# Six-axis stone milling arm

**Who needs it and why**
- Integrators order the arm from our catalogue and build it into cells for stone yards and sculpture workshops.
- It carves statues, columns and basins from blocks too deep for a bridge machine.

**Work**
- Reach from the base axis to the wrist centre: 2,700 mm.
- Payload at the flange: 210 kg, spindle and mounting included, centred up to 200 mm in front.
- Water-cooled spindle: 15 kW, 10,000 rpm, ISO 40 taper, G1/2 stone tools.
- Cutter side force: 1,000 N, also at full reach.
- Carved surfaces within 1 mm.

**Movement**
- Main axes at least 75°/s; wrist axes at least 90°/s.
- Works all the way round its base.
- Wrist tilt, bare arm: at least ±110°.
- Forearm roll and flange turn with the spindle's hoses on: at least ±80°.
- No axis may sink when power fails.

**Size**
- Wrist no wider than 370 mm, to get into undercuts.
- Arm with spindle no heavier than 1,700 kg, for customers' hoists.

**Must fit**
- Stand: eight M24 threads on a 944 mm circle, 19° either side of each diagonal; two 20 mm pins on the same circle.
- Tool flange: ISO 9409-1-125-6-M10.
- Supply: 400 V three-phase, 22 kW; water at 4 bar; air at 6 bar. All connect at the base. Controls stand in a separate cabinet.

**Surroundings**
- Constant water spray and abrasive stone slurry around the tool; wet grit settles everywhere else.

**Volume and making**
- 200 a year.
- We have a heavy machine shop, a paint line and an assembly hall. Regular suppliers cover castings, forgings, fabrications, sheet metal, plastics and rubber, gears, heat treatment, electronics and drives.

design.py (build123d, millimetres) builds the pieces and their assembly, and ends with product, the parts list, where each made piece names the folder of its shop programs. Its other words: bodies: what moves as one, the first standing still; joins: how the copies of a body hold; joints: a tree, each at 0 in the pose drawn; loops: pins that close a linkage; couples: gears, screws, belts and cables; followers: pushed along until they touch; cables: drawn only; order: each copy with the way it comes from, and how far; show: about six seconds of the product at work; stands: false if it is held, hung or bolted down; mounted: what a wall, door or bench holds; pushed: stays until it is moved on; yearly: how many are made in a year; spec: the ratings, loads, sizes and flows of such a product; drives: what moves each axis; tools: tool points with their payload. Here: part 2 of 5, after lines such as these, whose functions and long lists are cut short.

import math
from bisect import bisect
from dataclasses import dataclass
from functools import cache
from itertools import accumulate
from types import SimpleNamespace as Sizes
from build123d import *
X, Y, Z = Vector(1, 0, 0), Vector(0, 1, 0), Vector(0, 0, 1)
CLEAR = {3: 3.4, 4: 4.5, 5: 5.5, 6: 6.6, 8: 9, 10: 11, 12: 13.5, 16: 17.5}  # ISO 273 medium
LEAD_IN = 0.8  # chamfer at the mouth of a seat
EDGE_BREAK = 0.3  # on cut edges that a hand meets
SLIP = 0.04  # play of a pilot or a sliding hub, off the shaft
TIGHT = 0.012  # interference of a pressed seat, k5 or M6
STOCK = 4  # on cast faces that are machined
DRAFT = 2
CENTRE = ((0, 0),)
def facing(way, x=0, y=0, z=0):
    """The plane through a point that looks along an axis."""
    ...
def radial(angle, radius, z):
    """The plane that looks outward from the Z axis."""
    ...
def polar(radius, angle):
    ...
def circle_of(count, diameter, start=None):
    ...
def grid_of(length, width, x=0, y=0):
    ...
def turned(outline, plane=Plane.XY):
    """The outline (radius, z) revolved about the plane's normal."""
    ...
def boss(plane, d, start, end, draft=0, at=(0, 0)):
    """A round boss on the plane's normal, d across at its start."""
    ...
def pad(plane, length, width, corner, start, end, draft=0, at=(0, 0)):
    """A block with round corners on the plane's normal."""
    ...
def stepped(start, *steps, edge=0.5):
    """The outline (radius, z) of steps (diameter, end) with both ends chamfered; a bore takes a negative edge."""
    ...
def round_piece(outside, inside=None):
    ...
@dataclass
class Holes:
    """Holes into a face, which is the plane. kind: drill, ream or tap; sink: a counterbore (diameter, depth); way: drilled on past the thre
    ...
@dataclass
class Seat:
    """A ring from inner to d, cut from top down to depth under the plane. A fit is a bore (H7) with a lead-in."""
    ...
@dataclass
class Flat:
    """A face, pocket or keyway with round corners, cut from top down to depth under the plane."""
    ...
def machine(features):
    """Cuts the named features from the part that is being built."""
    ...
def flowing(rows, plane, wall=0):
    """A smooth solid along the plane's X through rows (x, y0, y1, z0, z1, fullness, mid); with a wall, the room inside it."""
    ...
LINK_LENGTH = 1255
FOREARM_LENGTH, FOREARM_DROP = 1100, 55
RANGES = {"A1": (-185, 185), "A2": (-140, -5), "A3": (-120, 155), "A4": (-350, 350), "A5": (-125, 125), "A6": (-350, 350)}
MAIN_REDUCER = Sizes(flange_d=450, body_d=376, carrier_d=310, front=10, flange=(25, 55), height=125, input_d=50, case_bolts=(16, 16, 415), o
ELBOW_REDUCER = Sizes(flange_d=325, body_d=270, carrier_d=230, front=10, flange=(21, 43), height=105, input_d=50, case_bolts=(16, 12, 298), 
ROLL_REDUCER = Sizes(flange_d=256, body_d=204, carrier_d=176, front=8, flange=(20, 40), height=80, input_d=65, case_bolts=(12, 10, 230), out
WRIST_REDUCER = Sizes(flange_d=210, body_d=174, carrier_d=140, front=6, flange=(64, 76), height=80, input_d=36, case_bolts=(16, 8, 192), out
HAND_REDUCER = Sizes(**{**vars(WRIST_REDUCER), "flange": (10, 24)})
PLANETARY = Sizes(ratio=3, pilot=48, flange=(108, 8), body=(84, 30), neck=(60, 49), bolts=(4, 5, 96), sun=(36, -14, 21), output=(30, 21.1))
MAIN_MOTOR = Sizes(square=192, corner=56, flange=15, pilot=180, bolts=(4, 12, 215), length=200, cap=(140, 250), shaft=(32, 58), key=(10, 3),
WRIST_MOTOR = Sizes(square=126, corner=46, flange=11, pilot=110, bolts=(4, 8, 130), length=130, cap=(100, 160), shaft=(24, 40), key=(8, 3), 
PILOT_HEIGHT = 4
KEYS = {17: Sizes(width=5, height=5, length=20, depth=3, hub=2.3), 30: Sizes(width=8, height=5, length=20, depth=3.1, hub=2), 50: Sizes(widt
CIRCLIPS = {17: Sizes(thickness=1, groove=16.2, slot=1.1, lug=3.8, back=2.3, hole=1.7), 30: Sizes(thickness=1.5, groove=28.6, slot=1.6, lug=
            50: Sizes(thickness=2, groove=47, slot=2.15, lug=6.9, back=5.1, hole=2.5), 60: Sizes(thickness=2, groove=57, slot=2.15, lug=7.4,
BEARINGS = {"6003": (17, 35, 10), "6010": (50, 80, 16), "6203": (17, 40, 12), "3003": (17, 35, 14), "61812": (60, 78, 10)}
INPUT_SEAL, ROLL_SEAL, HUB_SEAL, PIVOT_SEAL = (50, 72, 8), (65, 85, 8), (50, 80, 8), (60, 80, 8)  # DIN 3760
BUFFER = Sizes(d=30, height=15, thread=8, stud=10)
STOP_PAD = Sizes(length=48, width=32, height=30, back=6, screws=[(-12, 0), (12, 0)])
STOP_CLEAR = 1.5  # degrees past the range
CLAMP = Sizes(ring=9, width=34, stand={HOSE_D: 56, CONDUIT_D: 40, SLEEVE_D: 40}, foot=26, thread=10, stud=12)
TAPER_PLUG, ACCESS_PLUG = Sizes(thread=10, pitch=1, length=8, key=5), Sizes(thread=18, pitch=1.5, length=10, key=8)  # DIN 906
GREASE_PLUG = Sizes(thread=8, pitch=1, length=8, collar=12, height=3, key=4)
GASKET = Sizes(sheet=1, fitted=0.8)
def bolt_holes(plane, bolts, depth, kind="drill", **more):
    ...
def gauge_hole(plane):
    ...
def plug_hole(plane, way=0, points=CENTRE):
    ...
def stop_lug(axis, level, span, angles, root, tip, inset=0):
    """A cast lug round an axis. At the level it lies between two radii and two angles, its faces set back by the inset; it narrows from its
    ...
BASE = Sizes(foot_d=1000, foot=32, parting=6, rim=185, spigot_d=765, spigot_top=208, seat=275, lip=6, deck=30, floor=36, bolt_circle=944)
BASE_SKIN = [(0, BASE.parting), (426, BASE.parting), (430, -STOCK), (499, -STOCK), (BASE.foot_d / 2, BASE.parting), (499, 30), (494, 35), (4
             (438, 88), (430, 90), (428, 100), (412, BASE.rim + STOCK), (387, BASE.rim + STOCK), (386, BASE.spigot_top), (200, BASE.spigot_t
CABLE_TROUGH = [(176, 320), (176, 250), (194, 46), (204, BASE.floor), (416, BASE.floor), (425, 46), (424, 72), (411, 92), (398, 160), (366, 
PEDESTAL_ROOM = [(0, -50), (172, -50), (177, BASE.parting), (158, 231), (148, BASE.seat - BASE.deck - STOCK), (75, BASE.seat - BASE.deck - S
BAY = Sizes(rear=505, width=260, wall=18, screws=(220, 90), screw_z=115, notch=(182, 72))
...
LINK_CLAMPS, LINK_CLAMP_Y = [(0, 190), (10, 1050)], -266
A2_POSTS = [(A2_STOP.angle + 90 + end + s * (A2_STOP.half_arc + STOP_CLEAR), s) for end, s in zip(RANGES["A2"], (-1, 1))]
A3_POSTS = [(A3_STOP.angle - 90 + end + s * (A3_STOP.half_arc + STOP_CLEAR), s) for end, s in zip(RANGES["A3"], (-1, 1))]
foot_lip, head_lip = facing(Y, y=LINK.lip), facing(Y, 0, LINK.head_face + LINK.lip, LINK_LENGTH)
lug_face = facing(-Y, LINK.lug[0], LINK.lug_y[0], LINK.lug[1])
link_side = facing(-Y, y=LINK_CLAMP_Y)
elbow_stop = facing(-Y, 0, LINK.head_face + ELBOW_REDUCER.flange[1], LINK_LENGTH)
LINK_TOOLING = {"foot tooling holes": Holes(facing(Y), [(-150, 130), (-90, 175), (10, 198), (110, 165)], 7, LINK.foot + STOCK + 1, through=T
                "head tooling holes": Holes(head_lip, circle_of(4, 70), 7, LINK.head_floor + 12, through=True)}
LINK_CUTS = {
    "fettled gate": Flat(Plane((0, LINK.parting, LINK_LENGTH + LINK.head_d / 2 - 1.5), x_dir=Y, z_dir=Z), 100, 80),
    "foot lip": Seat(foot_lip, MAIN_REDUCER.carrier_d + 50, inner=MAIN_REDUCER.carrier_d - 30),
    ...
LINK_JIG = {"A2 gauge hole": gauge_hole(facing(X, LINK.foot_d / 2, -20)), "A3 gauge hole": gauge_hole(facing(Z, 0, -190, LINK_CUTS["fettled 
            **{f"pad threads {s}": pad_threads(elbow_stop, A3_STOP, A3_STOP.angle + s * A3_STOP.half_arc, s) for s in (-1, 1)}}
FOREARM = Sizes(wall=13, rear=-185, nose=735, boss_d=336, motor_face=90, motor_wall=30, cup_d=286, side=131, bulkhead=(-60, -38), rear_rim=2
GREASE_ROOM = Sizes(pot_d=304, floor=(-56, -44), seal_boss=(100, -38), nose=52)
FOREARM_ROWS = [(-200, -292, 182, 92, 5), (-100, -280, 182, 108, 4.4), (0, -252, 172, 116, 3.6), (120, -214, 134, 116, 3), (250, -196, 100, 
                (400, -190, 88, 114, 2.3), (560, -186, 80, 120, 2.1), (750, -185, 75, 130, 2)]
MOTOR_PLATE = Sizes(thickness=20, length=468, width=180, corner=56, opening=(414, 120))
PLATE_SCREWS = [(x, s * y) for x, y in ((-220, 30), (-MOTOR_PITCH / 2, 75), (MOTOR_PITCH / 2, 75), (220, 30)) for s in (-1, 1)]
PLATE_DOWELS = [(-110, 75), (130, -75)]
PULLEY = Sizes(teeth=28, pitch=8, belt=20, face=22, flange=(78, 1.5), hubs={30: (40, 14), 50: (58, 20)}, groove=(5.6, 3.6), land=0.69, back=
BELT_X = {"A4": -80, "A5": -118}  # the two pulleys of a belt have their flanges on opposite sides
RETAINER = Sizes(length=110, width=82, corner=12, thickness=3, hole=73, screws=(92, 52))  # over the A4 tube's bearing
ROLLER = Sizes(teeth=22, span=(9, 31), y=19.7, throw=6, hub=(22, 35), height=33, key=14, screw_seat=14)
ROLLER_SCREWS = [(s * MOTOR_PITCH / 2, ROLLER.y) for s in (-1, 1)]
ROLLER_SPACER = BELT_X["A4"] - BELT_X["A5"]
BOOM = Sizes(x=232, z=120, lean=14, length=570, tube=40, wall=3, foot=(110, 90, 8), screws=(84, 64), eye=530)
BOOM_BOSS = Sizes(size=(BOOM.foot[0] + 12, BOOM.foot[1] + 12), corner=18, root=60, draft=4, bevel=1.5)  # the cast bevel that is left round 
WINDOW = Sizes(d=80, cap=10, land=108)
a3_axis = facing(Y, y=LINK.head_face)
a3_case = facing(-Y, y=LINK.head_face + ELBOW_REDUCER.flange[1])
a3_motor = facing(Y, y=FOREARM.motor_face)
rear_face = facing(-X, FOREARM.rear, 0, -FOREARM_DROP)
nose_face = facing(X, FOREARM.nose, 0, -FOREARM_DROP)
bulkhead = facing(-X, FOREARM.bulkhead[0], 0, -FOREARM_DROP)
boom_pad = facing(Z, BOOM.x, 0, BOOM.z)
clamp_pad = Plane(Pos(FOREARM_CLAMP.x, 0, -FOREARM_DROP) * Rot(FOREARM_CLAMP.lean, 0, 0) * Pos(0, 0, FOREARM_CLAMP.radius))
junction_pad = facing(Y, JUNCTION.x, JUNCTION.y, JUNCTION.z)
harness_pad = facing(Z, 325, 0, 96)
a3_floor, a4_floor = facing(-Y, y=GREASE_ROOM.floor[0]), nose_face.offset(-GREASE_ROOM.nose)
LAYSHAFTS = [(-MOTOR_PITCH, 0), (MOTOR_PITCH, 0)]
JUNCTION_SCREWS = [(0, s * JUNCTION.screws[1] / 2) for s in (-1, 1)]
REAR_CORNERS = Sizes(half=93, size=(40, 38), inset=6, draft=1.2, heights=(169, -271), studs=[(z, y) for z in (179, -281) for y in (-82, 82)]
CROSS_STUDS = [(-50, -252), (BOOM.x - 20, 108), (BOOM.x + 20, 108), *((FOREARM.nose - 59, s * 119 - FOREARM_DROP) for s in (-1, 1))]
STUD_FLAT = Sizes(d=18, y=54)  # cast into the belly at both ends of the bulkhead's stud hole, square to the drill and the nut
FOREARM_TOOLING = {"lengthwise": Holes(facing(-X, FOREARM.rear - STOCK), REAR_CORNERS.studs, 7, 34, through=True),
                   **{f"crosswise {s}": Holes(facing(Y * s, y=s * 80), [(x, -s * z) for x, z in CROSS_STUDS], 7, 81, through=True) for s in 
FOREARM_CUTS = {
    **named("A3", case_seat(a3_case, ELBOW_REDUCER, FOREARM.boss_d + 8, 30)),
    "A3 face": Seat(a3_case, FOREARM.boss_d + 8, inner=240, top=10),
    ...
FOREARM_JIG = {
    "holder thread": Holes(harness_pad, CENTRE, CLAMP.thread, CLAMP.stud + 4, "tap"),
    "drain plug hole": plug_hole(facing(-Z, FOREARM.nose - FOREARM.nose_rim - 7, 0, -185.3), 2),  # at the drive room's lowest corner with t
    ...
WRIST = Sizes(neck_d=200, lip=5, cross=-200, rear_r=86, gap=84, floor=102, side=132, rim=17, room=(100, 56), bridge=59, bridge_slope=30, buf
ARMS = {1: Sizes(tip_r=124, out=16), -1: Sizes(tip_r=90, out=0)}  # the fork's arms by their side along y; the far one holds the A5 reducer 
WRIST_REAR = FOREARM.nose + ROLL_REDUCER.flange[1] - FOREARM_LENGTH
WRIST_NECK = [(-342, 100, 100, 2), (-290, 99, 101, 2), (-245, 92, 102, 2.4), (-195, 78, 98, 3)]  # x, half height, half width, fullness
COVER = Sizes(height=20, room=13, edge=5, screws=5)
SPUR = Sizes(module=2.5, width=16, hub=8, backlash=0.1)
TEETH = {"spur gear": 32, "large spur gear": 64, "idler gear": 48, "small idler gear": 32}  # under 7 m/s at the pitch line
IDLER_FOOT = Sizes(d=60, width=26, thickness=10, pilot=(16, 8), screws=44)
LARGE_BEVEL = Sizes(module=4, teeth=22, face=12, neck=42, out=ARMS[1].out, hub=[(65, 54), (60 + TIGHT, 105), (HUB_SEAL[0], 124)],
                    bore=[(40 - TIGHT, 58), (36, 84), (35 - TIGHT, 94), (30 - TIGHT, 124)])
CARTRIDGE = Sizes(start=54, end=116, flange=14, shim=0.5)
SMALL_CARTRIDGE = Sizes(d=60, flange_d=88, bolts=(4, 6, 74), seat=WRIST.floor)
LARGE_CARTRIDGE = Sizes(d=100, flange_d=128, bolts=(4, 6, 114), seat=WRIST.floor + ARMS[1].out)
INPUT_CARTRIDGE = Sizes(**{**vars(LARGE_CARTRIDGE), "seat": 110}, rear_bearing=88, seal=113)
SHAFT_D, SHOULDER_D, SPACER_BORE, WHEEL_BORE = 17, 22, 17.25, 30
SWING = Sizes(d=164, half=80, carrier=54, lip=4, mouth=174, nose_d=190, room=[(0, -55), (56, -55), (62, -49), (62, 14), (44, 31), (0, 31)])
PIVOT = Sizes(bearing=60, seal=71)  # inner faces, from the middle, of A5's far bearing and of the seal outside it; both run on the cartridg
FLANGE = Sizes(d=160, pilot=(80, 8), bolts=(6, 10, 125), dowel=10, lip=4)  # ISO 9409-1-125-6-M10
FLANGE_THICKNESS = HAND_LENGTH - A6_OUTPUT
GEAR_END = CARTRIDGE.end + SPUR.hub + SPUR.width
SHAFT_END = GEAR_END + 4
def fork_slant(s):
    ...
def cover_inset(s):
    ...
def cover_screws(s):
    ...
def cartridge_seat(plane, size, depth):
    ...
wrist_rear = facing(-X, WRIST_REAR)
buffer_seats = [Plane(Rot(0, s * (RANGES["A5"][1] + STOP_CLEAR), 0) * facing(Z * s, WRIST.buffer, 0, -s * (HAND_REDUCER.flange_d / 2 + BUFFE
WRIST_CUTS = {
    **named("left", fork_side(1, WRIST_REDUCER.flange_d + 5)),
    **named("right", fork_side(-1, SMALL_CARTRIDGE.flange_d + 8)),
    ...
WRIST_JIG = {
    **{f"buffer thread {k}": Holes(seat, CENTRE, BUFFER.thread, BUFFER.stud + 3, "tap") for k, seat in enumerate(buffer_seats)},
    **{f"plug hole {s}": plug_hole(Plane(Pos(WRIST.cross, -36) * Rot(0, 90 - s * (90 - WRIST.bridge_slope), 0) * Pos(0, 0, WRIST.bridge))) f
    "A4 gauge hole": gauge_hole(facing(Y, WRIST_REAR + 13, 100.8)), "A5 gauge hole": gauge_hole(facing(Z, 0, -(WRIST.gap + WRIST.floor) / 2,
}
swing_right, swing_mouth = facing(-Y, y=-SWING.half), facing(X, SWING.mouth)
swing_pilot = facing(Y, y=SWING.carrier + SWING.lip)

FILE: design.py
SWING_CUTS = {
    "left face": Seat(swing_pilot, WRIST_REDUCER.body_d + 4),
    "carrier pilot": Seat(swing_pilot, WRIST_REDUCER.carrier_d, SWING.lip, fit=True),
    "carrier threads": bolt_holes(swing_pilot.offset(-SWING.lip), WRIST_REDUCER.output_bolts, 17, "tap"),
    "right face": Seat(swing_right, 116, inner=50),
    "seal bore": Seat(swing_right, PIVOT_SEAL[1], SWING.half - PIVOT.seal, 36, fit=True),
    "bearing seat": Seat(facing(-Y, y=-PIVOT.seal), BEARINGS["61812"][1] - TIGHT, PIVOT.seal - PIVOT.bearing, 36, fit=True),
    "A6 face": Seat(swing_mouth, HAND_REDUCER.flange_d + 14, inner=144, top=9),
    "A6 bore": Seat(swing_mouth, HAND_REDUCER.body_d, HAND_REDUCER.height - HAND_REDUCER.flange[1] + 2, 134, fit=True),
    "A6 threads": bolt_holes(swing_mouth, HAND_REDUCER.case_bolts, 18, "tap"),
    "web face": Seat(facing(X, WRIST.floor), 96, inner=30),
    **cartridge_seat(facing(X, WRIST.floor), SMALL_CARTRIDGE, 54),
}
SWING_JIG = {
    **{f"bevel plug hole {s}": plug_hole(Plane(Rot(0, s * 45 - 90, 0) * Pos(0, -20, SWING.d / 2 - 0.6)), 10) for s in (-1, 1)},
    **{f"reducer plug hole {s}": plug_hole(facing(Z * s, WRIST.floor + 13, 0, s * SWING.nose_d / 2)) for s in (-1, 1)},
    "A5 gauge hole": gauge_hole(facing(Z, 0, -55, SWING.d / 2 - 2)), "A6 gauge hole": gauge_hole(facing(-Z, SWING.mouth - 10, 0, -HAND_REDUCER.flange_d / 2)),
}

MOTOR_X = FOREARM.rear - MOTOR_PLATE.thickness
CROSS_X = FOREARM_LENGTH + WRIST.cross
PLANETARY_X = FOREARM.rear + PLANETARY.neck[1]
A4_SLEEVE_X = FOREARM.nose - FOREARM.nose_rim - 2
PULLEY_REAR = {axis: x - PULLEY.face / 2 for axis, x in BELT_X.items()}
# Coaxial shafts, along the forearm's x: bar, bore, ground diameter, (start, end), the bar left between the ground ends, keys, circlips
A4_TUBE = Sizes(bar=54, bore=36, d=50, span=(PULLEY_REAR["A4"] - 10, A4_SLEEVE_X + 38), raw=(FOREARM.bulkhead[0] + BEARINGS["6010"][2], A4_SLEEVE_X - 2),
                keys=(BELT_X["A4"] + 6, A4_SLEEVE_X + 20), clips=(PULLEY_REAR["A4"] - CIRCLIPS[50].slot,), rear=TIGHT, front=0)
A5_TUBE = Sizes(bar=31, bore=21, d=30, span=(PULLEY_REAR["A5"] - 4, CROSS_X - LARGE_BEVEL.bore[2][1] - 3), raw=(-70, CROSS_X - LARGE_BEVEL.bore[3][1]),
                keys=(BELT_X["A5"] + 1.5, CROSS_X - 111), clips=(PULLEY_REAR["A5"] - CIRCLIPS[30].slot, BELT_X["A5"] + PULLEY.hubs[30][1]), rear=0, front=TIGHT)
# The A6 shaft runs to 1,590 rpm and would whirl at 2,300 with both ends free to tilt
A6_SHAFT = Sizes(bar=18, bore=0, d=17, span=(PLANETARY_X - 24, CROSS_X - 15), raw=(PLANETARY_X + 1, CROSS_X - LARGE_BEVEL.bore[2][1]),
                 keys=(PLANETARY_X - 11, CROSS_X - 32), clips=(CROSS_X - 18.4,), rear=0, front=TIGHT)
SOCKET_END = Sizes(d=36, start=MOTOR_X + PILOT_HEIGHT + 1, depth=37)  # on a wrist motor's shaft
LAYSHAFT_D = 30
MOTOR_KEY_SLOT = WRIST_MOTOR.key[0] + 0.1  # the top of DIN 6885's sliding fit D10, so that the shaft centres the socket and the key doesn't


def keyway(d, z):
    """A closed keyway on the +x side of a shaft along Z."""
    return Flat(facing(X, d / 2, 0, z), KEYS[d].length, KEYS[d].width, KEYS[d].depth, KEYS[d].width / 2, 1)


def key_at(d, z):
    return facing(X, d / 2 - KEYS[d].depth, 0, z).location


LAYSHAFT_CUTS = {
    "A4": {"motor key slot": Flat(facing(X, SOCKET_END.d / 2, 0, SOCKET_END.start + 14), 44, MOTOR_KEY_SLOT, 8, MOTOR_KEY_SLOT / 2, 1), "keyway": keyway(LAYSHAFT_D, BELT_X["A4"] - 1.5)},
    "A5": {"rear keyway": keyway(SHAFT_D, A6_SHAFT.keys[0]), "keyway": keyway(LAYSHAFT_D, BELT_X["A5"] - 1.5)},
}

plate_back = facing(Z, z=MOTOR_PLATE.thickness)
MOTOR_PLACES = [LAYSHAFTS[0], LAYSHAFTS[1], *CENTRE]  # A4, A5, A6
MOTOR_PLATE_CUTS = {
    "motor pilots": Seat(plate_back, WRIST_MOTOR.pilot, PILOT_HEIGHT + 1, fit=True, points=MOTOR_PLACES),
    "shaft holes": Seat(plate_back.offset(-PILOT_HEIGHT - 1), PLANETARY.pilot, MOTOR_PLATE.thickness - PILOT_HEIGHT, fit=True, points=MOTOR_PLACES),
    "gearbox threads": Holes(plate_back.offset(-PILOT_HEIGHT - 1), [(x + u, v) for x, _ in MOTOR_PLACES[1:] for u, v in circle_of(*PLANETARY.bolts[::2])], PLANETARY.bolts[1], MOTOR_PLATE.thickness - PILOT_HEIGHT - 1, "tap", True),
    "motor threads": Holes(plate_back, [(x + u, v) for x, _ in MOTOR_PLACES for u, v in circle_of(4, WRIST_MOTOR.bolts[2])], WRIST_MOTOR.bolts[1], MOTOR_PLATE.thickness, "tap", True),
    "screw holes": Holes(plate_back, PLATE_SCREWS, CLEAR[8], MOTOR_PLATE.thickness, through=True),
    "access holes": Holes(plate_back, ROLLER_SCREWS, ACCESS_PLUG.thread, MOTOR_PLATE.thickness, "tap", True, fine=ACCESS_PLUG.pitch),
    "dowel holes": Holes(plate_back, PLATE_DOWELS, 8.1, MOTOR_PLATE.thickness, "ream", True),
}
cover_top = facing(Z, z=COVER.height)
flange_front = facing(Z)
FLANGE_CUTS = {"carrier threads": bolt_holes(facing(-Z, z=-FLANGE_THICKNESS), WRIST_REDUCER.output_bolts, 17, "tap"), "tool threads": bolt_holes(flange_front, FLANGE.bolts, 19, "tap"),
               "dowel hole": Holes(flange_front, [(FLANGE.bolts[2] / 2, 0)], FLANGE.dowel, 12),  # H7
               "gauge hole": gauge_hole(facing(-X, -FLANGE.d / 2, 0, -FLANGE_THICKNESS / 2))}


def cover_cuts(s):
    return {"screw holes": Holes(cover_top, cover_screws(s), CLEAR[COVER.screws], COVER.height, through=True, sink=(10, 9)),
            "grease hole": Holes(cover_top, [(WRIST.cross / 4, 56)], GREASE_PLUG.thread, COVER.height - COVER.room, "tap", True, fine=GREASE_PLUG.pitch)}


def cartridge_cuts(size):
    return {"screw holes": bolt_holes(facing(Z, z=size.seat + CARTRIDGE.flange), size.bolts, CARTRIDGE.flange - CARTRIDGE.shim, through=True, sink=(11, 7))}


# ---------------------------------------------------------------- spindle and its bracket; heights count from the flange's centre

BRACKET = Sizes(top=112, bottom=-132, width=216, corner=12, adapter=20, plate=15, spigot=6, screws=(216, 192), housing_screws=[(z, y) for z in (-73, -13, 47) for y in (-20, 20)], dowels=[(-88, 0), (17, 0)])
SPINDLE = Sizes(d=180, top=286, spigot=(172, 306), flange=(208, -127), nose=(110, -163), bolts=(6, 6, 195), rotor_d=100, shaft_d=70, collar=(94, -182), port_z=160, channel=76, air=64)
SPINDLE_HOUSING = Sizes(d=220, span=(-103, 76), flat=105)
WATER_RING = Sizes(d=180, bolts=(4, 6, 146), channel=6, seal=(10, 1.5))
CAP = Sizes(d=176.4, top_d=122, hole_d=63.5, height=107, skirt=22, sheet=2, bend=6, screw_z=10, angles=range(45, 360, 90))
TAPER = Sizes(d=44.45, length=68.4, slope=7 / 24, thread=16, engaged=26)  # ISO 7388-1, size 40
DRAWBAR_END = SPINDLE.collar[1] + TAPER.length - TAPER.engaged
HOLDER = Sizes(flange=(63.5, -200), end=-246, thread=(20.96, 1.814, 14))  # G1/2 for stone tools
CUTTER = Sizes(d=14, tip=-390)
STAY = Sizes(thickness=12, outline=[(22, 84), (92, 84), (92, 108), (62, 108), (62, 168), (375, 168), (375, 194), (22, 194)], screws=[(32, 96), (82, 96)], clamp=(358, 181))
VALVE = Sizes(y=-56, size=(36, 64, 42), coil=(34, 40), screws=50)
SPINDLE_OUT = BRACKET.adapter + BRACKET.plate + SPINDLE_HOUSING.flat
BRACKET_MIDDLE = (BRACKET.top + BRACKET.bottom) / 2
BRACKET_SCREWS = grid_of(*BRACKET.screws, BRACKET_MIDDLE)
NOZZLES = [(0, -SPINDLE.channel), (0, SPINDLE.channel)]

adapter_front, plate_rear = facing(Z, z=BRACKET.adapter), facing(-Z)
ADAPTER_CUTS = {
    "flange holes": bolt_holes(adapter_front, FLANGE.bolts, BRACKET.adapter, through=True, sink=(18, 11)),
    "flange dowel": Holes(adapter_front, FLANGE_CUTS["dowel hole"].points, FLANGE.dowel + 0.1, BRACKET.adapter, "ream", True),
    "plate threads": Holes(adapter_front, BRACKET_SCREWS, 8, BRACKET.adapter, "tap", True),
    "plate dowels": Holes(adapter_front, BRACKET.dowels, 8, 10, "ream"),
    "stay threads": Holes(adapter_front, STAY.screws, 6, BRACKET.adapter, "tap", True),
    "valve threads": Holes(facing(X, BRACKET.top, -VALVE.y, BRACKET.adapter / 2), [(0, s * VALVE.screws / 2) for s in (-1, 1)], 5, 11, "tap"),
}
SPINDLE_PLATE_CUTS = {"housing holes": Holes(plate_rear, BRACKET.housing_screws, CLEAR[8], BRACKET.plate, through=True, sink=(15, 9)),
                      "screw holes": Holes(plate_rear, BRACKET_SCREWS, CLEAR[8], BRACKET.plate, through=True), "dowel holes": Holes(plate_rear, BRACKET.dowels, 8.1, BRACKET.plate, "ream", True)}
housing_flat = facing(-X, -SPINDLE_HOUSING.flat)
SPINDLE_HOUSING_CUTS = {"flat": Flat(housing_flat, 240, 90, top=6), "plate threads": Holes(housing_flat, BRACKET.housing_screws, 8, 19, "tap", True),
                        "dowel holes": Holes(housing_flat, BRACKET.dowels, 8.1, 10, "ream"), "spindle threads": bolt_holes(facing(-Z, z=SPINDLE_HOUSING.span[0]), SPINDLE.bolts, 15, "tap")}
ring_top, ring_under = facing(Z, z=SPINDLE.flange[1]), facing(-Z, z=SPINDLE.nose[1])
RING_HEIGHT = SPINDLE.flange[1] - SPINDLE.nose[1]
WATER_RING_CUTS = {"screw holes": bolt_holes(ring_under, WATER_RING.bolts, RING_HEIGHT, through=True, sink=(11, 18)), "nozzle threads": Holes(ring_under, NOZZLES, 10, 12, "tap", fine=1),
                   "channels": Holes(ring_top, NOZZLES, WATER_RING.channel, 23, sink=(13.2, 1.2))}
LID_SCREWS = [*grid_of(*BOX.lid_screws), *((0, s * (BOX.width - BOX.wall) / 2) for s in (-1, 1))]
box_end = Plane((-BOX.length / 2, 0, BOX.entry_z), x_dir=Y, z_dir=-X)
BOX_CUTS = {
    "pocket": Flat(facing(Z, z=BOX.height), BOX.length - 2 * BOX.wall, BOX.width - 2 * BOX.wall, BOX.height - BOX.floor, top=1),
    "floor holes": Holes(facing(-Z), grid_of(*BOX.screws), CLEAR[6], BOX.floor, through=True),
    "board threads": Holes(facing(-Z), grid_of(*BOARD.holes), 3, BOX.floor, "tap", True),
    "lid threads": Holes(facing(Z, z=BOX.height), LID_SCREWS, 4, 9, "tap"),
    "entry window": Flat(box_end, *SIZE_10B.cutout, BOX.wall + 1, 4, 1),
    "entry threads": Holes(box_end, grid_of(*SIZE_10B.holes), SOCKET.screw, BOX.wall + 2, "tap", True),
}
housing_under = Plane((-HOUSING.height / 2, 0, HOUSING.entry), x_dir=-Y, z_dir=-X)
HOUSING_CUTS = {
    "rim": Flat(facing(-Z), HOUSING.height + 30, HOUSING.width + 12),
    "rim threads": Holes(facing(-Z), HOUSING_SCREWS, 4, 10, "tap"),
    "underside": Flat(Plane(Pos(0, 0, HOUSING.depth / 2 - HOUSING.entry) * housing_under.location), HOUSING.width + 12, HOUSING.depth + 20, top=STOCK + 3),
    "entry window": Flat(housing_under, *SIZE_24B.cutout, HOUSING.wall + 4, 4, 1),
    "entry threads": Holes(housing_under, grid_of(*SIZE_24B.holes), SOCKET.screw, HOUSING.wall + 4, "tap", True),
}
SOCKETS = [(SIZE_10B if k else SIZE_24B, Pos(HOUSING.socket_z, k * SOCKET.pitch) * Rot(0, 0, 0 if k else 90)) for k in (1, 0, -1)]
SOCKET_THREADS = {f"socket threads {k + 1}": Holes(Plane(place * facing(-Z).location), grid_of(*size.holes), SOCKET.screw, HOUSING.sheet, "tap", True) for k, (size, place) in enumerate(SOCKETS)}
stay_top = facing(Z, z=STAY.thickness)
STAY_CUTS = {"clamp thread": Holes(stay_top, [STAY.clamp], CLAMP.thread, STAY.thickness, "tap", True), "screw holes": Holes(stay_top, STAY.screws, CLEAR[6], STAY.thickness, through=True)}


def layshaft_steps(axis):
    """Collar, the pulley's seat, and the journal in the bulkhead."""
    return [(SOCKET_END.d, BELT_X[axis] - PULLEY.hubs[LAYSHAFT_D][1]), (LAYSHAFT_D, FOREARM.bulkhead[0] - 2), (SHOULDER_D, FOREARM.bulkhead[0]), (SHAFT_D + TIGHT, FOREARM.bulkhead[0] + BEARINGS["6003"][2])]


def cartridge_outline(size, bearing, *rear):
    """A seat for the bearing at the front; at the rear another, or the given steps."""
    end, (_, d, width) = size.seat + CARTRIDGE.flange, BEARINGS[bearing]
    return (stepped(CARTRIDGE.start, (size.d - SLIP / 2, size.seat + CARTRIDGE.shim), (size.flange_d, end), edge=LEAD_IN),
            stepped(CARTRIDGE.start, (d - TIGHT, CARTRIDGE.start + width), *(rear or [(d - 6, end - width), (d - TIGHT, end)]), edge=-0.5))


# Outlines (radius, z) of the turned pieces: outside, inside
socket_floor = SOCKET_END.start + SOCKET_END.depth
IDLER_AT = CARTRIDGE.end + SPUR.hub + 1
idler_foot_top = facing(Z, z=WRIST.floor + IDLER_FOOT.thickness)
TURNED = {
    "trunnion pin": (stepped(-74, (PIN.d - SLIP, BUSH_FACE + PIN.play - EAR_FACE), (PIN.shoulder - SLIP, 0), PIN.flange, edge=1), None),
    "rod pin": (stepped(-124, (PIN.d - SLIP, 0), PIN.flange, edge=1), None),
    "A4 layshaft": (stepped(SOCKET_END.start, *layshaft_steps("A4")),
                    [*stepped(SOCKET_END.start, (WRIST_MOTOR.shaft[0], 0), edge=-0.5)[:2], (WRIST_MOTOR.shaft[0] / 2, socket_floor), (10, socket_floor), (10, socket_floor + 1), (0, socket_floor + 4.64)]),
    "A5 layshaft": (stepped(A6_SHAFT.span[0], (SHAFT_D, A6_SHAFT.raw[0]), *layshaft_steps("A5")), None),
    "roller spacer": (stepped(0, (ROLLER.hub[0], ROLLER_SPACER)), None),
    "bearing spacer": (stepped(LARGE_BEVEL.bore[0][1], (SHOULDER_D, LARGE_BEVEL.bore[1][1]), edge=0.3), stepped(LARGE_BEVEL.bore[0][1], (SPACER_BORE, LARGE_BEVEL.bore[1][1]), edge=-0.3)),
    "idler pin": (stepped(WRIST.floor - IDLER_FOOT.pilot[1], (IDLER_FOOT.pilot[0] - SLIP / 2, WRIST.floor), (IDLER_FOOT.d, idler_foot_top.origin.Z), (SHOULDER_D, IDLER_AT), (SHAFT_D + TIGHT, SHAFT_END - 1)), None),
    **{name: (stepped(CARTRIDGE.end, (bore + 14, GEAR_END - SPUR.width), (SPUR.module * (TEETH[name] + 2), GEAR_END)), stepped(CARTRIDGE.end, (bore, GEAR_END), edge=-0.5))
       for name, bore in (("spur gear", SHAFT_D), ("large spur gear", WHEEL_BORE))},
    **{name: (stepped(GEAR_END - SPUR.width, (SPUR.module * (TEETH[name] + 2), GEAR_END)), stepped(GEAR_END - SPUR.width, (31, IDLER_AT), (BEARINGS["3003"][1] - TIGHT, GEAR_END), edge=-0.5))
       for name in ("idler gear", "small idler gear")},
    "tool flange": (stepped(-FLANGE_THICKNESS - FLANGE.lip, (FLANGE.d, 0), edge=1),
                    stepped(-FLANGE_THICKNESS - FLANGE.lip, (WRIST_REDUCER.carrier_d, -FLANGE_THICKNESS), (50, -FLANGE.pilot[1]), (FLANGE.pilot[0], 0), edge=-LEAD_IN)),
    "spindle housing": (stepped(SPINDLE_HOUSING.span[0], (SPINDLE_HOUSING.d, SPINDLE_HOUSING.span[1]), edge=2), stepped(SPINDLE_HOUSING.span[0], (SPINDLE.d, SPINDLE_HOUSING.span[1]), edge=-1)),
    "water ring": (stepped(SPINDLE.nose[1], (WATER_RING.d, SPINDLE.flange[1]), edge=2), stepped(SPINDLE.nose[1], (SPINDLE.nose[0], SPINDLE.flange[1]), edge=-1)),
    "small cartridge": cartridge_outline(SMALL_CARTRIDGE, "6203"),
    "large cartridge": cartridge_outline(LARGE_CARTRIDGE, "6203"),
    "input cartridge": cartridge_outline(INPUT_CARTRIDGE, "61812", (74, INPUT_CARTRIDGE.rear_bearing), (BEARINGS["61812"][1] - TIGHT, INPUT_CARTRIDGE.seal), (HUB_SEAL[1], INPUT_CARTRIDGE.seat + CARTRIDGE.flange)),
}
SPACER_CUTS = {"screw hole": Holes(facing(-Z), CENTRE, CLEAR[8], ROLLER_SPACER, through=True)}
IDLER_PIN_CUTS = {"screw holes": Holes(facing(-Z, z=WRIST.floor), circle_of(2, IDLER_FOOT.screws), CLEAR[6], IDLER_FOOT.thickness, through=True),
                  **{f"flat {k + 1}": Flat(facing(X * s, s * IDLER_FOOT.width / 2, 0, WRIST.floor), IDLER_FOOT.d, IDLER_FOOT.d, top=IDLER_FOOT.d / 2) for k, s in enumerate((-1, 1))}}
PIN_CUTS = {"screw holes": bolt_holes(facing(Z, z=PIN.flange[1]), PIN.bolts, PIN.flange[1], through=True)}

# ---------------------------------------------------------------- castings: each gives its outside and the room that cores leave in it


def casting(outside, room, features):
    with BuildPart() as piece:
        add(outside)
        add(room, mode=Mode.SUBTRACT)
        machine(features)
    return piece.part


def drafted_ends(start, end, half):
    """The room between two end faces across X, with their stock and with draft both ways from y = 0."""
    start, end, rise = start - STOCK + 1, end + STOCK - 1, half * math.tan(math.radians(1.15))
    with BuildPart() as wedge:
        with BuildSketch():
            Polygon((start, -half), (end, -half), (end + rise, 0), (end, half), (start, half), (start - rise, 0), align=None)
        extrude(amount=500, both=True)
    return wedge.part


def web(outline, y0, y1, corner=0, edge=0):
    """An upright wall from y0 to y1 with the outline (x, z)."""
    with BuildPart() as wall:
        with BuildSketch(facing(-Y, y=y1)) as side:
            Polygon(*outline, align=None)
            if corner:
                fillet(side.vertices().filter_by(lambda v: v.Y > COLUMN.top), corner)
        extrude(amount=y1 - y0, dir=-Y)
        if edge:
            fillet([e for face in wall.faces().filter_by(Axis.Y) for e in face.edges() if e.center().Z > COLUMN.under + 9], edge)
    return wall.part


@cache
def base_casting():
    bay_middle, collar = (-BAY.rear + 70, 0), STOP_RING.d / 2 + 2
    stops = [stop_lug(Plane.XY, A1_STOP.level, A1_STOP.lug, (180 + s * TRAIL, 180 + s * (TRAIL + A1_STOP.lug_arc)), BASE.floor - 6, BASE.seat + STOCK, STOP_PAD.height + STOP_RING.finger[1] / 2)
             for s in (-1, 1)]
    stops.append(turned([(170, 150), (180, 150), (collar, STOP_RING.seat - 16), (collar - 1, STOP_RING.seat + STOCK), (170, STOP_RING.seat + STOCK)]))
    with BuildPart() as outside:
        add([turned(BASE_SKIN), *stops])
        add(pad(Plane.XY, 151, BAY.width, 16, BASE.parting, BASE.rim - 2, 1.15, bay_middle))
        add(pad(Plane.XY, FORK_PAD.width, 2 * FORK_PAD.reach, 16, BASE.floor, FORK_PAD.top, FORK_PAD.draft))
        add(pad(Plane.XY, 70, BAY.notch[0], 8, BASE.rim, BAY.notch[1], 1.5, (-BAY.rear, 0)), mode=Mode.SUBTRACT)
    with BuildPart() as room:
        add(turned(CABLE_TROUGH))
        add(stops, mode=Mode.SUBTRACT)
        for s in (-1, 1):
            add(pad(Plane.XY, FORK_PAD.width, 80, 16, 0, FORK_PAD.top, 0, (0, s * (FORK_PAD.reach + 4))), mode=Mode.SUBTRACT)
        add(pad(Plane.XY, 180, BAY.width - 62, 24, BASE.floor + 12, 250, 1.5, (-BAY.rear + BAY.wall + 88, 0)))
        add(turned(PEDESTAL_ROOM))
        add(boss(radial(OIL_DRAIN.angle, 150, OIL_DRAIN.z), OIL_DRAIN.window, 0, 60))
    return outside.part, room.part


def make_base():
    return casting(*base_casting(), BASE_TOOLING | BASE_CUTS | BASE_JIG)


def reducer_room(reducer, floor, hole_end):
    """The cored pot of a reducer: stock in its pilot bore, clear behind that, and a hole for the input."""
    r, face = reducer.body_d / 2, reducer.flange[1]
    return [(0, face - 50), (r - STOCK - 3, face - 50), (r - STOCK, face - STOCK), (r - STOCK, face + 24), (r + 4, face + 29), (r + 4, floor - 5), (r - 1, floor),
            (COLUMN.cored_hole / 2, floor), (COLUMN.cored_hole / 2 - 3, hole_end), (0, hole_end)]


@cache
def column_casting():
    r, upright = COLUMN.d / 2, Plane((0, 0, 0), x_dir=Z, z_dir=Y)
    ears = [(BALANCER.y - HORN.gap / 2 - HORN.ear, BALANCER.y - HORN.gap / 2), (BALANCER.y + HORN.gap / 2, BALANCER.y + HORN.gap / 2 + HORN.ear)]
    with BuildPart() as outside:
        add(boss(Plane.XY, COLUMN.d + 2, COLUMN.under, COLUMN.top, DRAFT))
        add(boss(a1_axis, COLUMN.pot_d + 4, COLUMN.under - BASE.seat, MAIN_REDUCER.flange[1] - STOCK, DRAFT))
        add(boss(Plane.XY, BRACING.ring[0], COLUMN.under, BRACING.ring[1], DRAFT))
        add(boss(Plane.XY, BRACING.roof[0], COLUMN.top, BRACING.roof[1], 30))
        dish = ACCUMULATOR.d + 10  # the front accumulator dips into it with the link arm right back
        add(facing(X, 0, BALANCER.y, COLUMN.top + dish / 2 - 4) * round_piece(stepped(-180, (dish, 85), edge=30)), mode=Mode.SUBTRACT)
        add(stop_lug(Plane.XY, A1_STOP.level, A1_STOP.striker, (-A1_STOP.half_arc, A1_STOP.half_arc), BRACING.ring[1], STOP_RING.seat, STOP_RING.finger[1] / 2))
        add(pad(Plane.XY, 32, 80, 4, BRACING.ring[1], a1_case.origin.Z + 2, DRAFT, (COLUMN.pot_d / 2, 0)))  # ties the striker to the pot
        add(boss(a1_axis, 276, COLUMN.top - BASE.seat, MOTOR_WALL[1] - STOCK, 20))
        add(pad(a1_axis, MAIN_MOTOR.square, MAIN_MOTOR.square, 18, MOTOR_WALL[1] - STOCK, MOTOR_WALL[1] + STOCK, DRAFT))
        with BuildSketch(Plane.XY.offset(COLUMN.top)):  # rim
            with BuildLine():
                arc = CenterArc((0, 0), r - COLUMN.rim_wall / 2 - 1, COLUMN.rim_arc[0], COLUMN.rim_arc[1] - COLUMN.rim_arc[0])
            SlotArc(arc, COLUMN.rim_wall + 2)
        extrude(amount=COLUMN.rim - COLUMN.top, taper=DRAFT)
        fillet(outside.edges().group_by(Axis.Z)[-1], 7)
        add(turned(CHEEK, a2_axis))
        add(flowing(BUTTRESS, upright) - boss(a2_axis, 2 * CHEEK[-3][0] + 10, MOTOR_WALL[1], 300))
        add(web(CRESCENT.outline, *CRESCENT.y, 40, 8) - boss(a2_axis, 2 * CHEEK[-3][0] + 20, 100, 300))
        stop_arc = (A2_STOP.angle - A2_STOP.half_arc, A2_STOP.angle + A2_STOP.half_arc)
        add(stop_lug(a2_case, A2_STOP.level, A2_STOP.lug, stop_arc, 0, A2_STOP.level + STOP_PAD.length / 2 + 2, STOP_PAD.height))
        add(pad(Plane(a2_case.location * Rot(0, 0, A2_STOP.angle)), 110, 116, 16, -50, STOCK, 0, (A2_STOP.radius - 20, 0)))
        add(web([*HORN.outline, HORN.tail, (HORN.tail[0] + 30, HORN.outline[0][1])], *ears[0], 60, HORN.edge))
        add(web([*HORN.outline[:-1], (-135, HORN.outline[0][1])], *ears[1], 60, HORN.edge))
        add(web(HORN.bridge, sum(ears[0]) / 2, sum(ears[1]) / 2))
        for point in grid_of(*BOX.screws):
            add(boss(box_seat, 32, COLUMN.top - BOX.seat, STOCK, 10, point))
        for face in horn_faces:
            add(boss(face, HORN.boss_d, -10, STOCK, 20))
        add(pad(Plane.XY, CABLE_SLOT.width, CABLE_SLOT.length, 30, COLUMN.top + 1, COLUMN.under, 3, (CABLE_SLOT.x, CABLE_SLOT.y)), mode=Mode.SUBTRACT)
        add(pad(Plane.XY, 120, CABLE_SLOT.mouth, 10, COLUMN.top + 1, COLUMN.under, 3, (-r, CABLE_SLOT.y)), mode=Mode.SUBTRACT)
        add(pad(Plane.XY, 2 * CABLE_SLOT.width, CABLE_SLOT.length + 2, 30, BRACING.ring[1], COLUMN.under, 3, (CABLE_SLOT.x - CABLE_SLOT.width / 2 + 1, CABLE_SLOT.y)), mode=Mode.SUBTRACT)
    with BuildPart() as room:
        add(flowing([(COLUMN.top + 6, *BUTTRESS[0][1:]), *BUTTRESS[1:4]], upright, COLUMN.wall))
        add(boss(a2_axis, COLUMN.pot_d - 8, 0, 300), mode=Mode.SUBTRACT)
        add(boss(facing(Y, 200, 0, 495), 80, 150, 246))  # core window
        add(turned(CHEEK_HOLLOW, a2_axis))
        for axis in (a1_axis, a2_axis):
            add(turned(reducer_room(MAIN_REDUCER, MOTOR_WALL[0], MOTOR_WALL[1] + 40), axis))
    return outside.part, room.part


def make_column():
    return casting(*column_casting(), COLUMN_CUTS | COLUMN_JIG)

@cache
def link_arm_casting():
    along, side = Plane((0, 0, 0), x_dir=Z, z_dir=Y), facing(-Y)
    foot, head = facing(Y), facing(Y, z=LINK_LENGTH)
    rows = [(z, -half, half, outer, inner, fullness, LINK.parting) for z, half, outer, inner, fullness in LINK_ROWS]
    foot_r, head_r, floor = LINK.foot_d / 2, LINK.head_d / 2, LINK.head_face - LINK.head_floor - STOCK
    lip = lambda r, y: [(r + 20, y - 3), (r + 14, y + LINK.lip + STOCK), (r - STOCK, y + LINK.lip + STOCK), (r - STOCK - 3, y + STOCK), (0, y + STOCK)]
    lug_length = LINK.lug_y[1] - LINK.lug_y[0]
    lug = turned([(0, STOCK), (30, STOCK), (LINK.lug_d / 2 - 8, 0), (LINK.lug_d / 2, -10), (LINK.lug_d / 2, 8 - lug_length), (LINK.lug_d / 2 - 8, -lug_length), (0, -lug_length)], lug_face)
    with BuildPart() as scoop:
        for y, x, z, radius in SCOOP:
            with BuildSketch(facing(-Y, x, y, z)):
                Circle(radius)
        loft()
    with BuildPart() as outside:
        add(flowing(rows, along))
        add(scoop.part, mode=Mode.SUBTRACT)
        add(turned([(0, SCOOP[0][0]), (foot_r - 8, SCOOP[0][0]), (foot_r, SCOOP[0][0] + 8), (foot_r, -3), *lip(MAIN_REDUCER.carrier_d / 2, 0)], foot))
        add(turned([(0, LINK.head_out), (head_r - 22, LINK.head_out), (head_r - 9, LINK.head_out + 6), (head_r - 2, LINK.head_out + 20), (head_r, LINK.parting),
                    (head_r - 2, LINK.head_face - 3), *lip(ELBOW_REDUCER.carrier_d / 2, LINK.head_face)], head))
        add(boss(head_lip, 140, 0, -20, 20), mode=Mode.SUBTRACT)
        add([lug, web(LUG_WALL.outline, *LUG_WALL.y), web(LUG_WALL.gusset, LUG_WALL.y[0], LINK.lug_y[1] - 8)])
        add(web(ROD_SLOT, BALANCER.y - LINK.slot / 2, BALANCER.y + LINK.slot / 2), mode=Mode.SUBTRACT)
        for angle, s in A2_POSTS:
            add(stop_lug(side, A2_STOP.level - MAIN_REDUCER.flange[1], A2_STOP.post, (angle, angle + s * A2_STOP.post_arc), 6, -46))
            add(stop_lug(side, 6, (170, A2_STOP.post[1] + 2), (angle - s * 3, angle + s * (A2_STOP.post_arc + 3)), 6, LINK.foot + 2))
        add(stop_lug(elbow_stop, A3_STOP.level, A3_STOP.lug, [A3_STOP.angle + s * A3_STOP.half_arc for s in (-1, 1)], 56, A3_STOP.level - STOP_PAD.width / 2, STOP_PAD.height))
        for point in LINK_CLAMPS:
            add(boss(link_side, 56, -18, STOCK, 15, point))
    with BuildPart() as room:
        add(flowing([(rows[0][0] - 20, *rows[0][1:]), *rows[1:-1], (LINK_LENGTH - 70, *rows[-2][1:4], *rows[-1][4:])], along, LINK.wall))
        add(boss(foot, LINK.foot_d - 20, SCOOP[0][0], 0), mode=Mode.SUBTRACT)
        add(boss(head, LINK.head_d - 40, -300, 0), mode=Mode.SUBTRACT)
        add([web(LUG_WALL.outline, *LUG_WALL.y), web(LUG_WALL.backing, -300, 0)], mode=Mode.SUBTRACT)
        add(turned([(0, floor), (LINK.recess_d / 2 - 10, floor), (LINK.recess_d / 2 - 3, floor - 7), (LINK.recess_d / 2, LINK.head_out + 2), (LINK.recess_d / 2 - 3, LINK.head_out - 40), (0, LINK.head_out - 40)], head))
        add(pad(facing(Z, 0, floor - 21, LINK_LENGTH), 110, 38, 16, -170, -80))  # harness window
        add(boss(foot, 160, -70, 30))
    return outside.part, room.part


def make_link_arm():
    return casting(*link_arm_casting(), LINK_TOOLING | LINK_CUTS | LINK_JIG)


@cache
def forearm_casting():
    along, across = facing(-Y), facing(Y)
    rows = [(x, bottom, top, -half, half, fullness, 0) for x, bottom, top, half, fullness in FOREARM_ROWS]
    side, cup_floor = FOREARM.side, FOREARM.motor_face - FOREARM.motor_wall
    with BuildPart() as boom_boss:
        add(pad(boom_pad, *BOOM_BOSS.size, BOOM_BOSS.corner, -BOOM_BOSS.root, STOCK, BOOM_BOSS.draft))
        chamfer(boom_boss.edges().group_by(Axis.Z)[-1], STOCK + BOOM_BOSS.bevel)
    with BuildPart() as outside:
        add(flowing(rows, along))
        add([pad(along, *REAR_CORNERS.size, 8, 0, s * REAR_CORNERS.half, REAR_CORNERS.draft, (FOREARM.rear + REAR_CORNERS.inset, z)) for z in REAR_CORNERS.heights for s in (-1, 1)])
        add(drafted_ends(FOREARM.rear, FOREARM.nose, 140), mode=Mode.INTERSECT)
        add(turned([(0, -side), (FOREARM.boss_d / 2 - 2, -side), (FOREARM.boss_d / 2 + 7, 0), (FOREARM.boss_d / 2 - 2, side - 6), (FOREARM.boss_d / 2 - 8, side), (0, side)], across))
        add(boss(across, FOREARM.cup_d, side, FOREARM.motor_face + STOCK, 10), mode=Mode.SUBTRACT)
        for angle, s in A3_POSTS:
            add(stop_lug(a3_case, A3_STOP.level, A3_STOP.post, (angle, angle + s * A3_STOP.post_arc), a3_case.origin.Y, A3_STOP.level + 13))
        for point in JUNCTION_SCREWS:
            add(boss(junction_pad, 40, -40, STOCK, 8, point))
        add(boss(junction_pad, WINDOW.land, -24, STOCK, 8))
        add(boom_boss.part)
        add([boss(seat, 32, 0, -26, 25) for seat in (clamp_pad, harness_pad)])
        add(pad(FOREARM_JIG["A3 purging plug hole"].plane, 18, 36, 8, 0, -20, 0, (0, -9)))
        add([boss(along, STUD_FLAT.d, s * STUD_FLAT.y, s * side, -DRAFT, CROSS_STUDS[0]) for s in (-1, 1)], mode=Mode.SUBTRACT)
    with BuildPart() as room:
        add(flowing([(FOREARM.rear + FOREARM.rear_rim, -286, 180, -96, 96, 4.8, 0), *rows[1:-1], (FOREARM.nose - FOREARM.nose_rim, -185, 76, -126, 126, 2, 0)], along, FOREARM.wall))
        add(boss(across, FOREARM.boss_d - 6, -side, 47 - side), mode=Mode.SUBTRACT)
        add(boss(across, FOREARM.cup_d + 28, side, cup_floor, 6), mode=Mode.SUBTRACT)
        add(pad(bulkhead, 700, 400, 10, STOCK, FOREARM.bulkhead[0] - FOREARM.bulkhead[1]), mode=Mode.SUBTRACT)
        add([boss(boom_pad, 130, 0, -32), *(boss(a3_case, 90, 0, -48, 0, polar(A3_STOP.radius, angle + s * A3_STOP.post_arc / 2)) for angle, s in A3_POSTS)], mode=Mode.SUBTRACT)
        add([boss(seat, 34, 0, -27, 10) for seat in (clamp_pad, harness_pad)], mode=Mode.SUBTRACT)  # keep the holders' threads blind
        add([boss(across, GREASE_ROOM.pot_d, -side, GREASE_ROOM.floor[1]), boss(across, GREASE_ROOM.seal_boss[0], -side, GREASE_ROOM.seal_boss[1])], mode=Mode.SUBTRACT)
        add(pad(FOREARM_JIG["A3 purging plug hole"].plane, 30, 70, 14, 0, -120, 0, (0, 20)), mode=Mode.SUBTRACT)  # rib round the grease way
        add([boss(a3_motor, 90, -FOREARM.motor_wall - 10, 40, DRAFT), boss(junction_pad, WINDOW.d - STOCK - 1, -50, 30, DRAFT)])
        add(boss(bulkhead, BEARINGS["6010"][1] - 2 * STOCK, 30, -50))
        add(turned(reducer_room(ELBOW_REDUCER, GREASE_ROOM.floor[0] - LINK.head_face, -LINK.head_face), a3_axis))
        add(pad(rear_face, *MOTOR_PLATE.opening, 59, -FOREARM.rear_rim - 10, 70))
        add([boss(nose_face, ROLL_REDUCER.body_d - 2 * STOCK, -GREASE_ROOM.nose, 90), boss(a4_floor, ROLL_SEAL[1] - 2 * STOCK, 0, -30)])
    return outside.part, room.part


def make_forearm():
    with BuildPart() as forearm:
        add(casting(*forearm_casting(), FOREARM_TOOLING | FOREARM_CUTS | FOREARM_JIG))
        rim = forearm.faces().filter_by(Axis.X).sort_by(Axis.X)[0].outer_wire()
        chamfer(rim.edges().sort_by(SortBy.LENGTH)[-2:], EDGE_BREAK)  # the two sides that stand out past the motor plate
    return forearm.part


def fork_outline(s, inset=0):
    """A fork arm from the side: two circles and their tangents."""
    tip, rear = ARMS[s].tip_r - inset, WRIST.rear_r - inset
    (x0, y0), (x1, y1) = polar(tip, 90 + fork_slant(s)), polar(rear, 90 + fork_slant(s))
    with BuildSketch() as outline:
        with BuildLine():
            ThreePointArc((x0, -y0), (tip, 0), (x0, y0))
            Line((x0, y0), (WRIST.cross + x1, y1))
            ThreePointArc((WRIST.cross + x1, y1), (WRIST.cross - rear, 0), (WRIST.cross + x1, -y1))
            Line((WRIST.cross + x1, -y1), (x0, -y0))
        make_face()
    return outline.sketch


@cache
def swing_nose(play=0):
    r, neck, flare = SWING.d / 2, SWING.nose_d / 2, HAND_REDUCER.flange_d / 2
    outline = [(r - 10, 30), (r - 4, 94), (neck, 108), (neck, SWING.mouth - 32), (flare, SWING.mouth - 22), (flare, SWING.mouth + 12)]
    return facing(X, -play) * round_piece([(radius + play, x) for radius, x in outline])


def wrist_body_casting():
    room_d, half = WRIST.room
    (x0, z0), (run, rise) = polar(WRIST.bridge, 90 - WRIST.bridge_slope), polar(100, WRIST.bridge_slope)
    with BuildPart() as outside:
        for s, arm in ARMS.items():
            extrude(facing(Y * s) * fork_outline(s), WRIST.side + arm.out + STOCK, taper=1.5)
        add(flowing([(x, -h, h, -w, w, fullness, 0) for x, h, w, fullness in WRIST_NECK], facing(-Y)) & drafted_ends(WRIST_REAR - WRIST.lip, 0, 110))
        for s, arm in ARMS.items():  # gear pockets
            extrude(facing(Y * s, y=s * (WRIST.side + arm.out + STOCK)) * fork_outline(s, WRIST.rim), WRIST.floor - WRIST.side, taper=3, mode=Mode.SUBTRACT)
    with BuildPart() as room:
        with BuildSketch(facing(-Y, WRIST.cross, WRIST.gap + ARMS[1].out)):  # the gap of the fork, round the bridge
            with BuildLine():
                ThreePointArc((x0, z0), (WRIST.bridge, 0), (x0, -z0))
                Polyline((x0, -z0), (x0 - run, -z0 - rise), (0, -140), (340, -140), (340, 140), (0, 140), (x0 - run, z0 + rise), (x0, z0))
            make_face()
        extrude(amount=2 * WRIST.gap + ARMS[1].out)
        for seat in buffer_seats:
            add(boss(seat, BUFFER.d + 2, 0, -14), mode=Mode.SUBTRACT)
            add(boss(seat, BUFFER.d + 8, 0, 20))
        for s in (-1, 1):  # scallops for the swing housing's nose at both ends of A5
            add(Rot(0, s * (RANGES["A5"][1] + STOP_CLEAR), 0) * swing_nose(3))
        add([boss(facing(Y, WRIST.cross), room_d + 1, -half, half), boss(facing(-X, WRIST.cross), room_d + 2, 15, half)])
        add(boss(wrist_rear, INPUT_CARTRIDGE.d - 2 * STOCK, 60, -80))
        for s, x, d in ((1, WRIST.cross, LARGE_CARTRIDGE.d), (-1, WRIST.cross, SMALL_CARTRIDGE.d), (1, 0, WRIST_REDUCER.body_d), (-1, 0, SMALL_CARTRIDGE.d)):
            add(boss(facing(Y * s, x), d - 5, 40, WRIST.side + ARMS[s].out + 10, 1.5))
    return outside.part, room.part


def make_wrist_body():
    return casting(*wrist_body_casting(), WRIST_CUTS | WRIST_JIG)


@cache
def swing_housing_casting():
    across, nose = facing(Y), facing(X)
    r, neck = SWING.d / 2, SWING.nose_d / 2
    with BuildPart() as outside:
        add(swing_nose())
        add(drafted_ends(0, SWING.mouth, 110), mode=Mode.INTERSECT)
        add(turned([(0, -SWING.half - STOCK), (50, -SWING.half - STOCK), (56, 2 - SWING.half), (r - 10, 2 - SWING.half), (r - 3, 9 - SWING.half), (r, 0), (r - 3, SWING.half - 1), (0, SWING.half - 1)], across))
        add(boss(across, WRIST_REDUCER.body_d + 12, neck, SWING.carrier + SWING.lip + STOCK, 3), mode=Mode.SUBTRACT)
    with BuildPart() as room:
        add(turned(SWING.room, across))
        add(boss(across, BEARINGS["61812"][1] - 5, -40, -SWING.half - 40, 1.5))
        add(round_piece(stepped(30, (SMALL_CARTRIDGE.d - 2 * STOCK, WRIST.floor + STOCK), (110, WRIST.floor + 7), (HAND_REDUCER.body_d - 2 * STOCK, SWING.mouth + 60), edge=0)).moved(nose.location))
    return outside.part, room.part


def make_swing_housing():
    return casting(*swing_housing_casting(), SWING_CUTS | SWING_JIG)


@cache
def connector_housing_casting():
    """A closed box behind the sockets; its underside has stock to be faced."""
    with BuildPart() as box:
        add(pad(Plane.XY, HOUSING.height + STOCK + 1, HOUSING.width, HOUSING.corner, -STOCK, HOUSING.depth, 1.5, (-(STOCK + 1) / 2, 0)))
        fillet(box.edges().group_by(Axis.Z)[-1], 4)
    with BuildPart() as room:
        add([pad(Plane.XY, HOUSING.height - 2 * HOUSING.wall, HOUSING.width - 2 * HOUSING.wall, 8, -STOCK, end, 1.5) for end in (HOUSING.depth - 9, -40)])
        fillet(room.edges().group_by(Axis.Z)[-1], 3)
    return box.part, room.part


def make_connector_housing():
    return casting(*connector_housing_casting(), HOUSING_CUTS)


# ---------------------------------------------------------------- sheet metal


def spun_outline(size, inset):
    """The line (radius, z) of a spun cone from its axis to its skirt, inset from the outer skin; the closed end is z = 0."""
    slant = math.atan2((size.d - size.top_d) / 2, size.height - size.skirt)
    corners = [(0, inset), (size.top_d / 2 - inset * math.tan(math.pi / 4 - slant / 2), inset), (size.d / 2 - inset, size.height - size.skirt + inset * math.tan(slant / 2)), (size.d / 2 - inset, size.height)]
    with BuildLine() as line:
        FilletPolyline(*corners, radius=size.bend + size.sheet - inset)
    return line.wire()


def spun_cone(size):
    outer, inner = spun_outline(size, 0), spun_outline(size, size.sheet)
    with BuildPart() as cone:
        with BuildSketch(Plane.XZ):
            with BuildLine():
                add([outer, inner])
                Line(outer @ 0, inner @ 0)
                Line(outer @ 1, inner @ 1)
            make_face()
        revolve(axis=Axis.Z)
        Cylinder(size.hole_d / 2, 4 * size.sheet, mode=Mode.SUBTRACT)
        machine(skirt_holes(size))
    return cone.part


def skirt_holes(size):
    return {f"screw hole {a}": Holes(radial(a, size.d / 2, size.height - size.screw_z), CENTRE, CLEAR[6], size.sheet + 1, through=True) for a in size.angles}


def make_guard_ring():
    """One of two halves, which come off sideways."""
    with BuildPart() as half:
        add(spun_cone(GUARD))
        split(bisect_by=facing(Y, y=GUARD.seam / 2))
    return half.part


def make_spindle_cap():
    return spun_cone(CAP)


def panel_outline():
    top = HOUSING.socket_z + HOUSING.height / 2
    with BuildSketch() as panel:
        with Locations(((top + HOUSING.bottom) / 2, 0)):
            RectangleRounded(top - HOUSING.bottom, HOUSING.width, HOUSING.corner)
        for size, place in SOCKETS:
            with Locations(place):
                RectangleRounded(*size.cutout, 3, mode=Mode.SUBTRACT)
        with Locations(grid_of(*BAY.screws[::-1], BAY.screw_z)):
            Circle(CLEAR[6] / 2, mode=Mode.SUBTRACT)
        with Locations([(HOUSING.socket_z + x, y) for x, y in HOUSING_SCREWS]):
            Circle(CLEAR[4] / 2, mode=Mode.SUBTRACT)
        with Locations(*UNION.at.values()):
            Circle(CLEAR[UNION.thread] / 2, mode=Mode.SUBTRACT)
    return panel.sketch


def make_connector_panel():
    with BuildPart() as panel:
        extrude(panel_outline(), HOUSING.sheet)
        machine(SOCKET_THREADS)
    return panel.part


def make_panel_gasket():
    with BuildPart() as gasket:
        add(holed_plate(HOUSING.height, HOUSING.width, HOUSING.corner, GASKET.sheet, HOUSING_SCREWS, CLEAR[4]))
        add(pad(Plane.XY, HOUSING.height - 2 * HOUSING.wall, HOUSING.width - 2 * HOUSING.wall, 8, 0, GASKET.sheet), mode=Mode.SUBTRACT)
    return gasket.part


def make_stop_ring():
    with BuildPart() as ring:
        with BuildSketch() as outline:
            Circle(STOP_RING.d / 2)
            Rectangle(*STOP_RING.finger, align=(Align.MIN, Align.CENTER))
            fillet(outline.vertices(), 5)
            Circle(STOP_RING.bore / 2, mode=Mode.SUBTRACT)
        extrude(amount=STOP_RING.thickness)
    return ring.part


def make_bearing_retainer():
    with BuildPart() as retainer:
        add(holed_plate(RETAINER.length, RETAINER.width, RETAINER.corner, RETAINER.thickness, grid_of(*RETAINER.screws), CLEAR[5]))
        Hole(RETAINER.hole / 2)
    return retainer.part


def shim(size):
    with BuildPart() as ring:
        with BuildSketch():
            Circle(size.flange_d / 2)
            Circle(size.d / 2 + 0.25, mode=Mode.SUBTRACT)
            with Locations(circle_of(*size.bolts[::2])):
                Circle(CLEAR[size.bolts[1]] / 2, mode=Mode.SUBTRACT)
        extrude(amount=CARTRIDGE.shim)
    return ring.part


def make_small_shim():
    return shim(SMALL_CARTRIDGE)


def make_large_shim():
    return shim(LARGE_CARTRIDGE)


def holed_plate(length, width, corner, thickness, holes, d):
    with BuildPart() as plate:
        with BuildSketch():
            RectangleRounded(length, width, corner)
            with Locations(holes):
                Circle(d / 2, mode=Mode.SUBTRACT)
        extrude(amount=thickness)
    return plate.part


def make_slot_cover():
    with BuildPart() as cover:
        add(holed_plate(*CABLE_SLOT.cover, 50, BOX.lid, COLUMN_CUTS["cover threads"].points, CLEAR[6]))
        add(pad(Plane.XY, *CABLE_SLOT.window, 8, 0, BOX.lid), mode=Mode.SUBTRACT)
    return cover.part


def make_box_lid():
    return holed_plate(BOX.length, BOX.width, BOX.corner, BOX.lid, LID_SCREWS, CLEAR[4])


def make_lid_gasket():
    with BuildPart() as gasket:
        add(holed_plate(BOX.length, BOX.width, BOX.corner, GASKET.sheet, LID_SCREWS, CLEAR[4]))
        add(pad(Plane.XY, BOX.length - 2 * BOX.wall - 2, BOX.width - 2 * BOX.wall - 2, 10, 0, GASKET.sheet), mode=Mode.SUBTRACT)
    return gasket.part


def cover_gasket(s):
    with BuildPart() as gasket:
        with BuildSketch():
            add(fork_outline(s, cover_inset(s)))
            add(fork_outline(s, WRIST.rim), mode=Mode.SUBTRACT)
            with Locations(cover_screws(s)):
                Circle(CLEAR[COVER.screws] / 2, mode=Mode.SUBTRACT)
        extrude(amount=GASKET.sheet)
    return gasket.part


def make_cover_gasket():
    return cover_gasket(-1)


def make_large_cover_gasket():
    return cover_gasket(1)


def make_resolver_board():
    return holed_plate(BOARD.length, BOARD.width, BOARD.corner, BOARD.thickness, grid_of(*BOARD.holes), BOARD.hole)


def make_boom_foot():
    return holed_plate(*BOOM.foot[:2], 12, BOOM.foot[2], [*grid_of(*BOOM.screws), *CENTRE], CLEAR[8])


def make_hose_stay():
    with BuildPart() as stay:
        with BuildSketch() as outline:
            Polygon(*STAY.outline, align=None)
            fillet(outline.vertices(), 8)
        extrude(amount=STAY.thickness)
        machine(STAY_CUTS)
    return stay.part
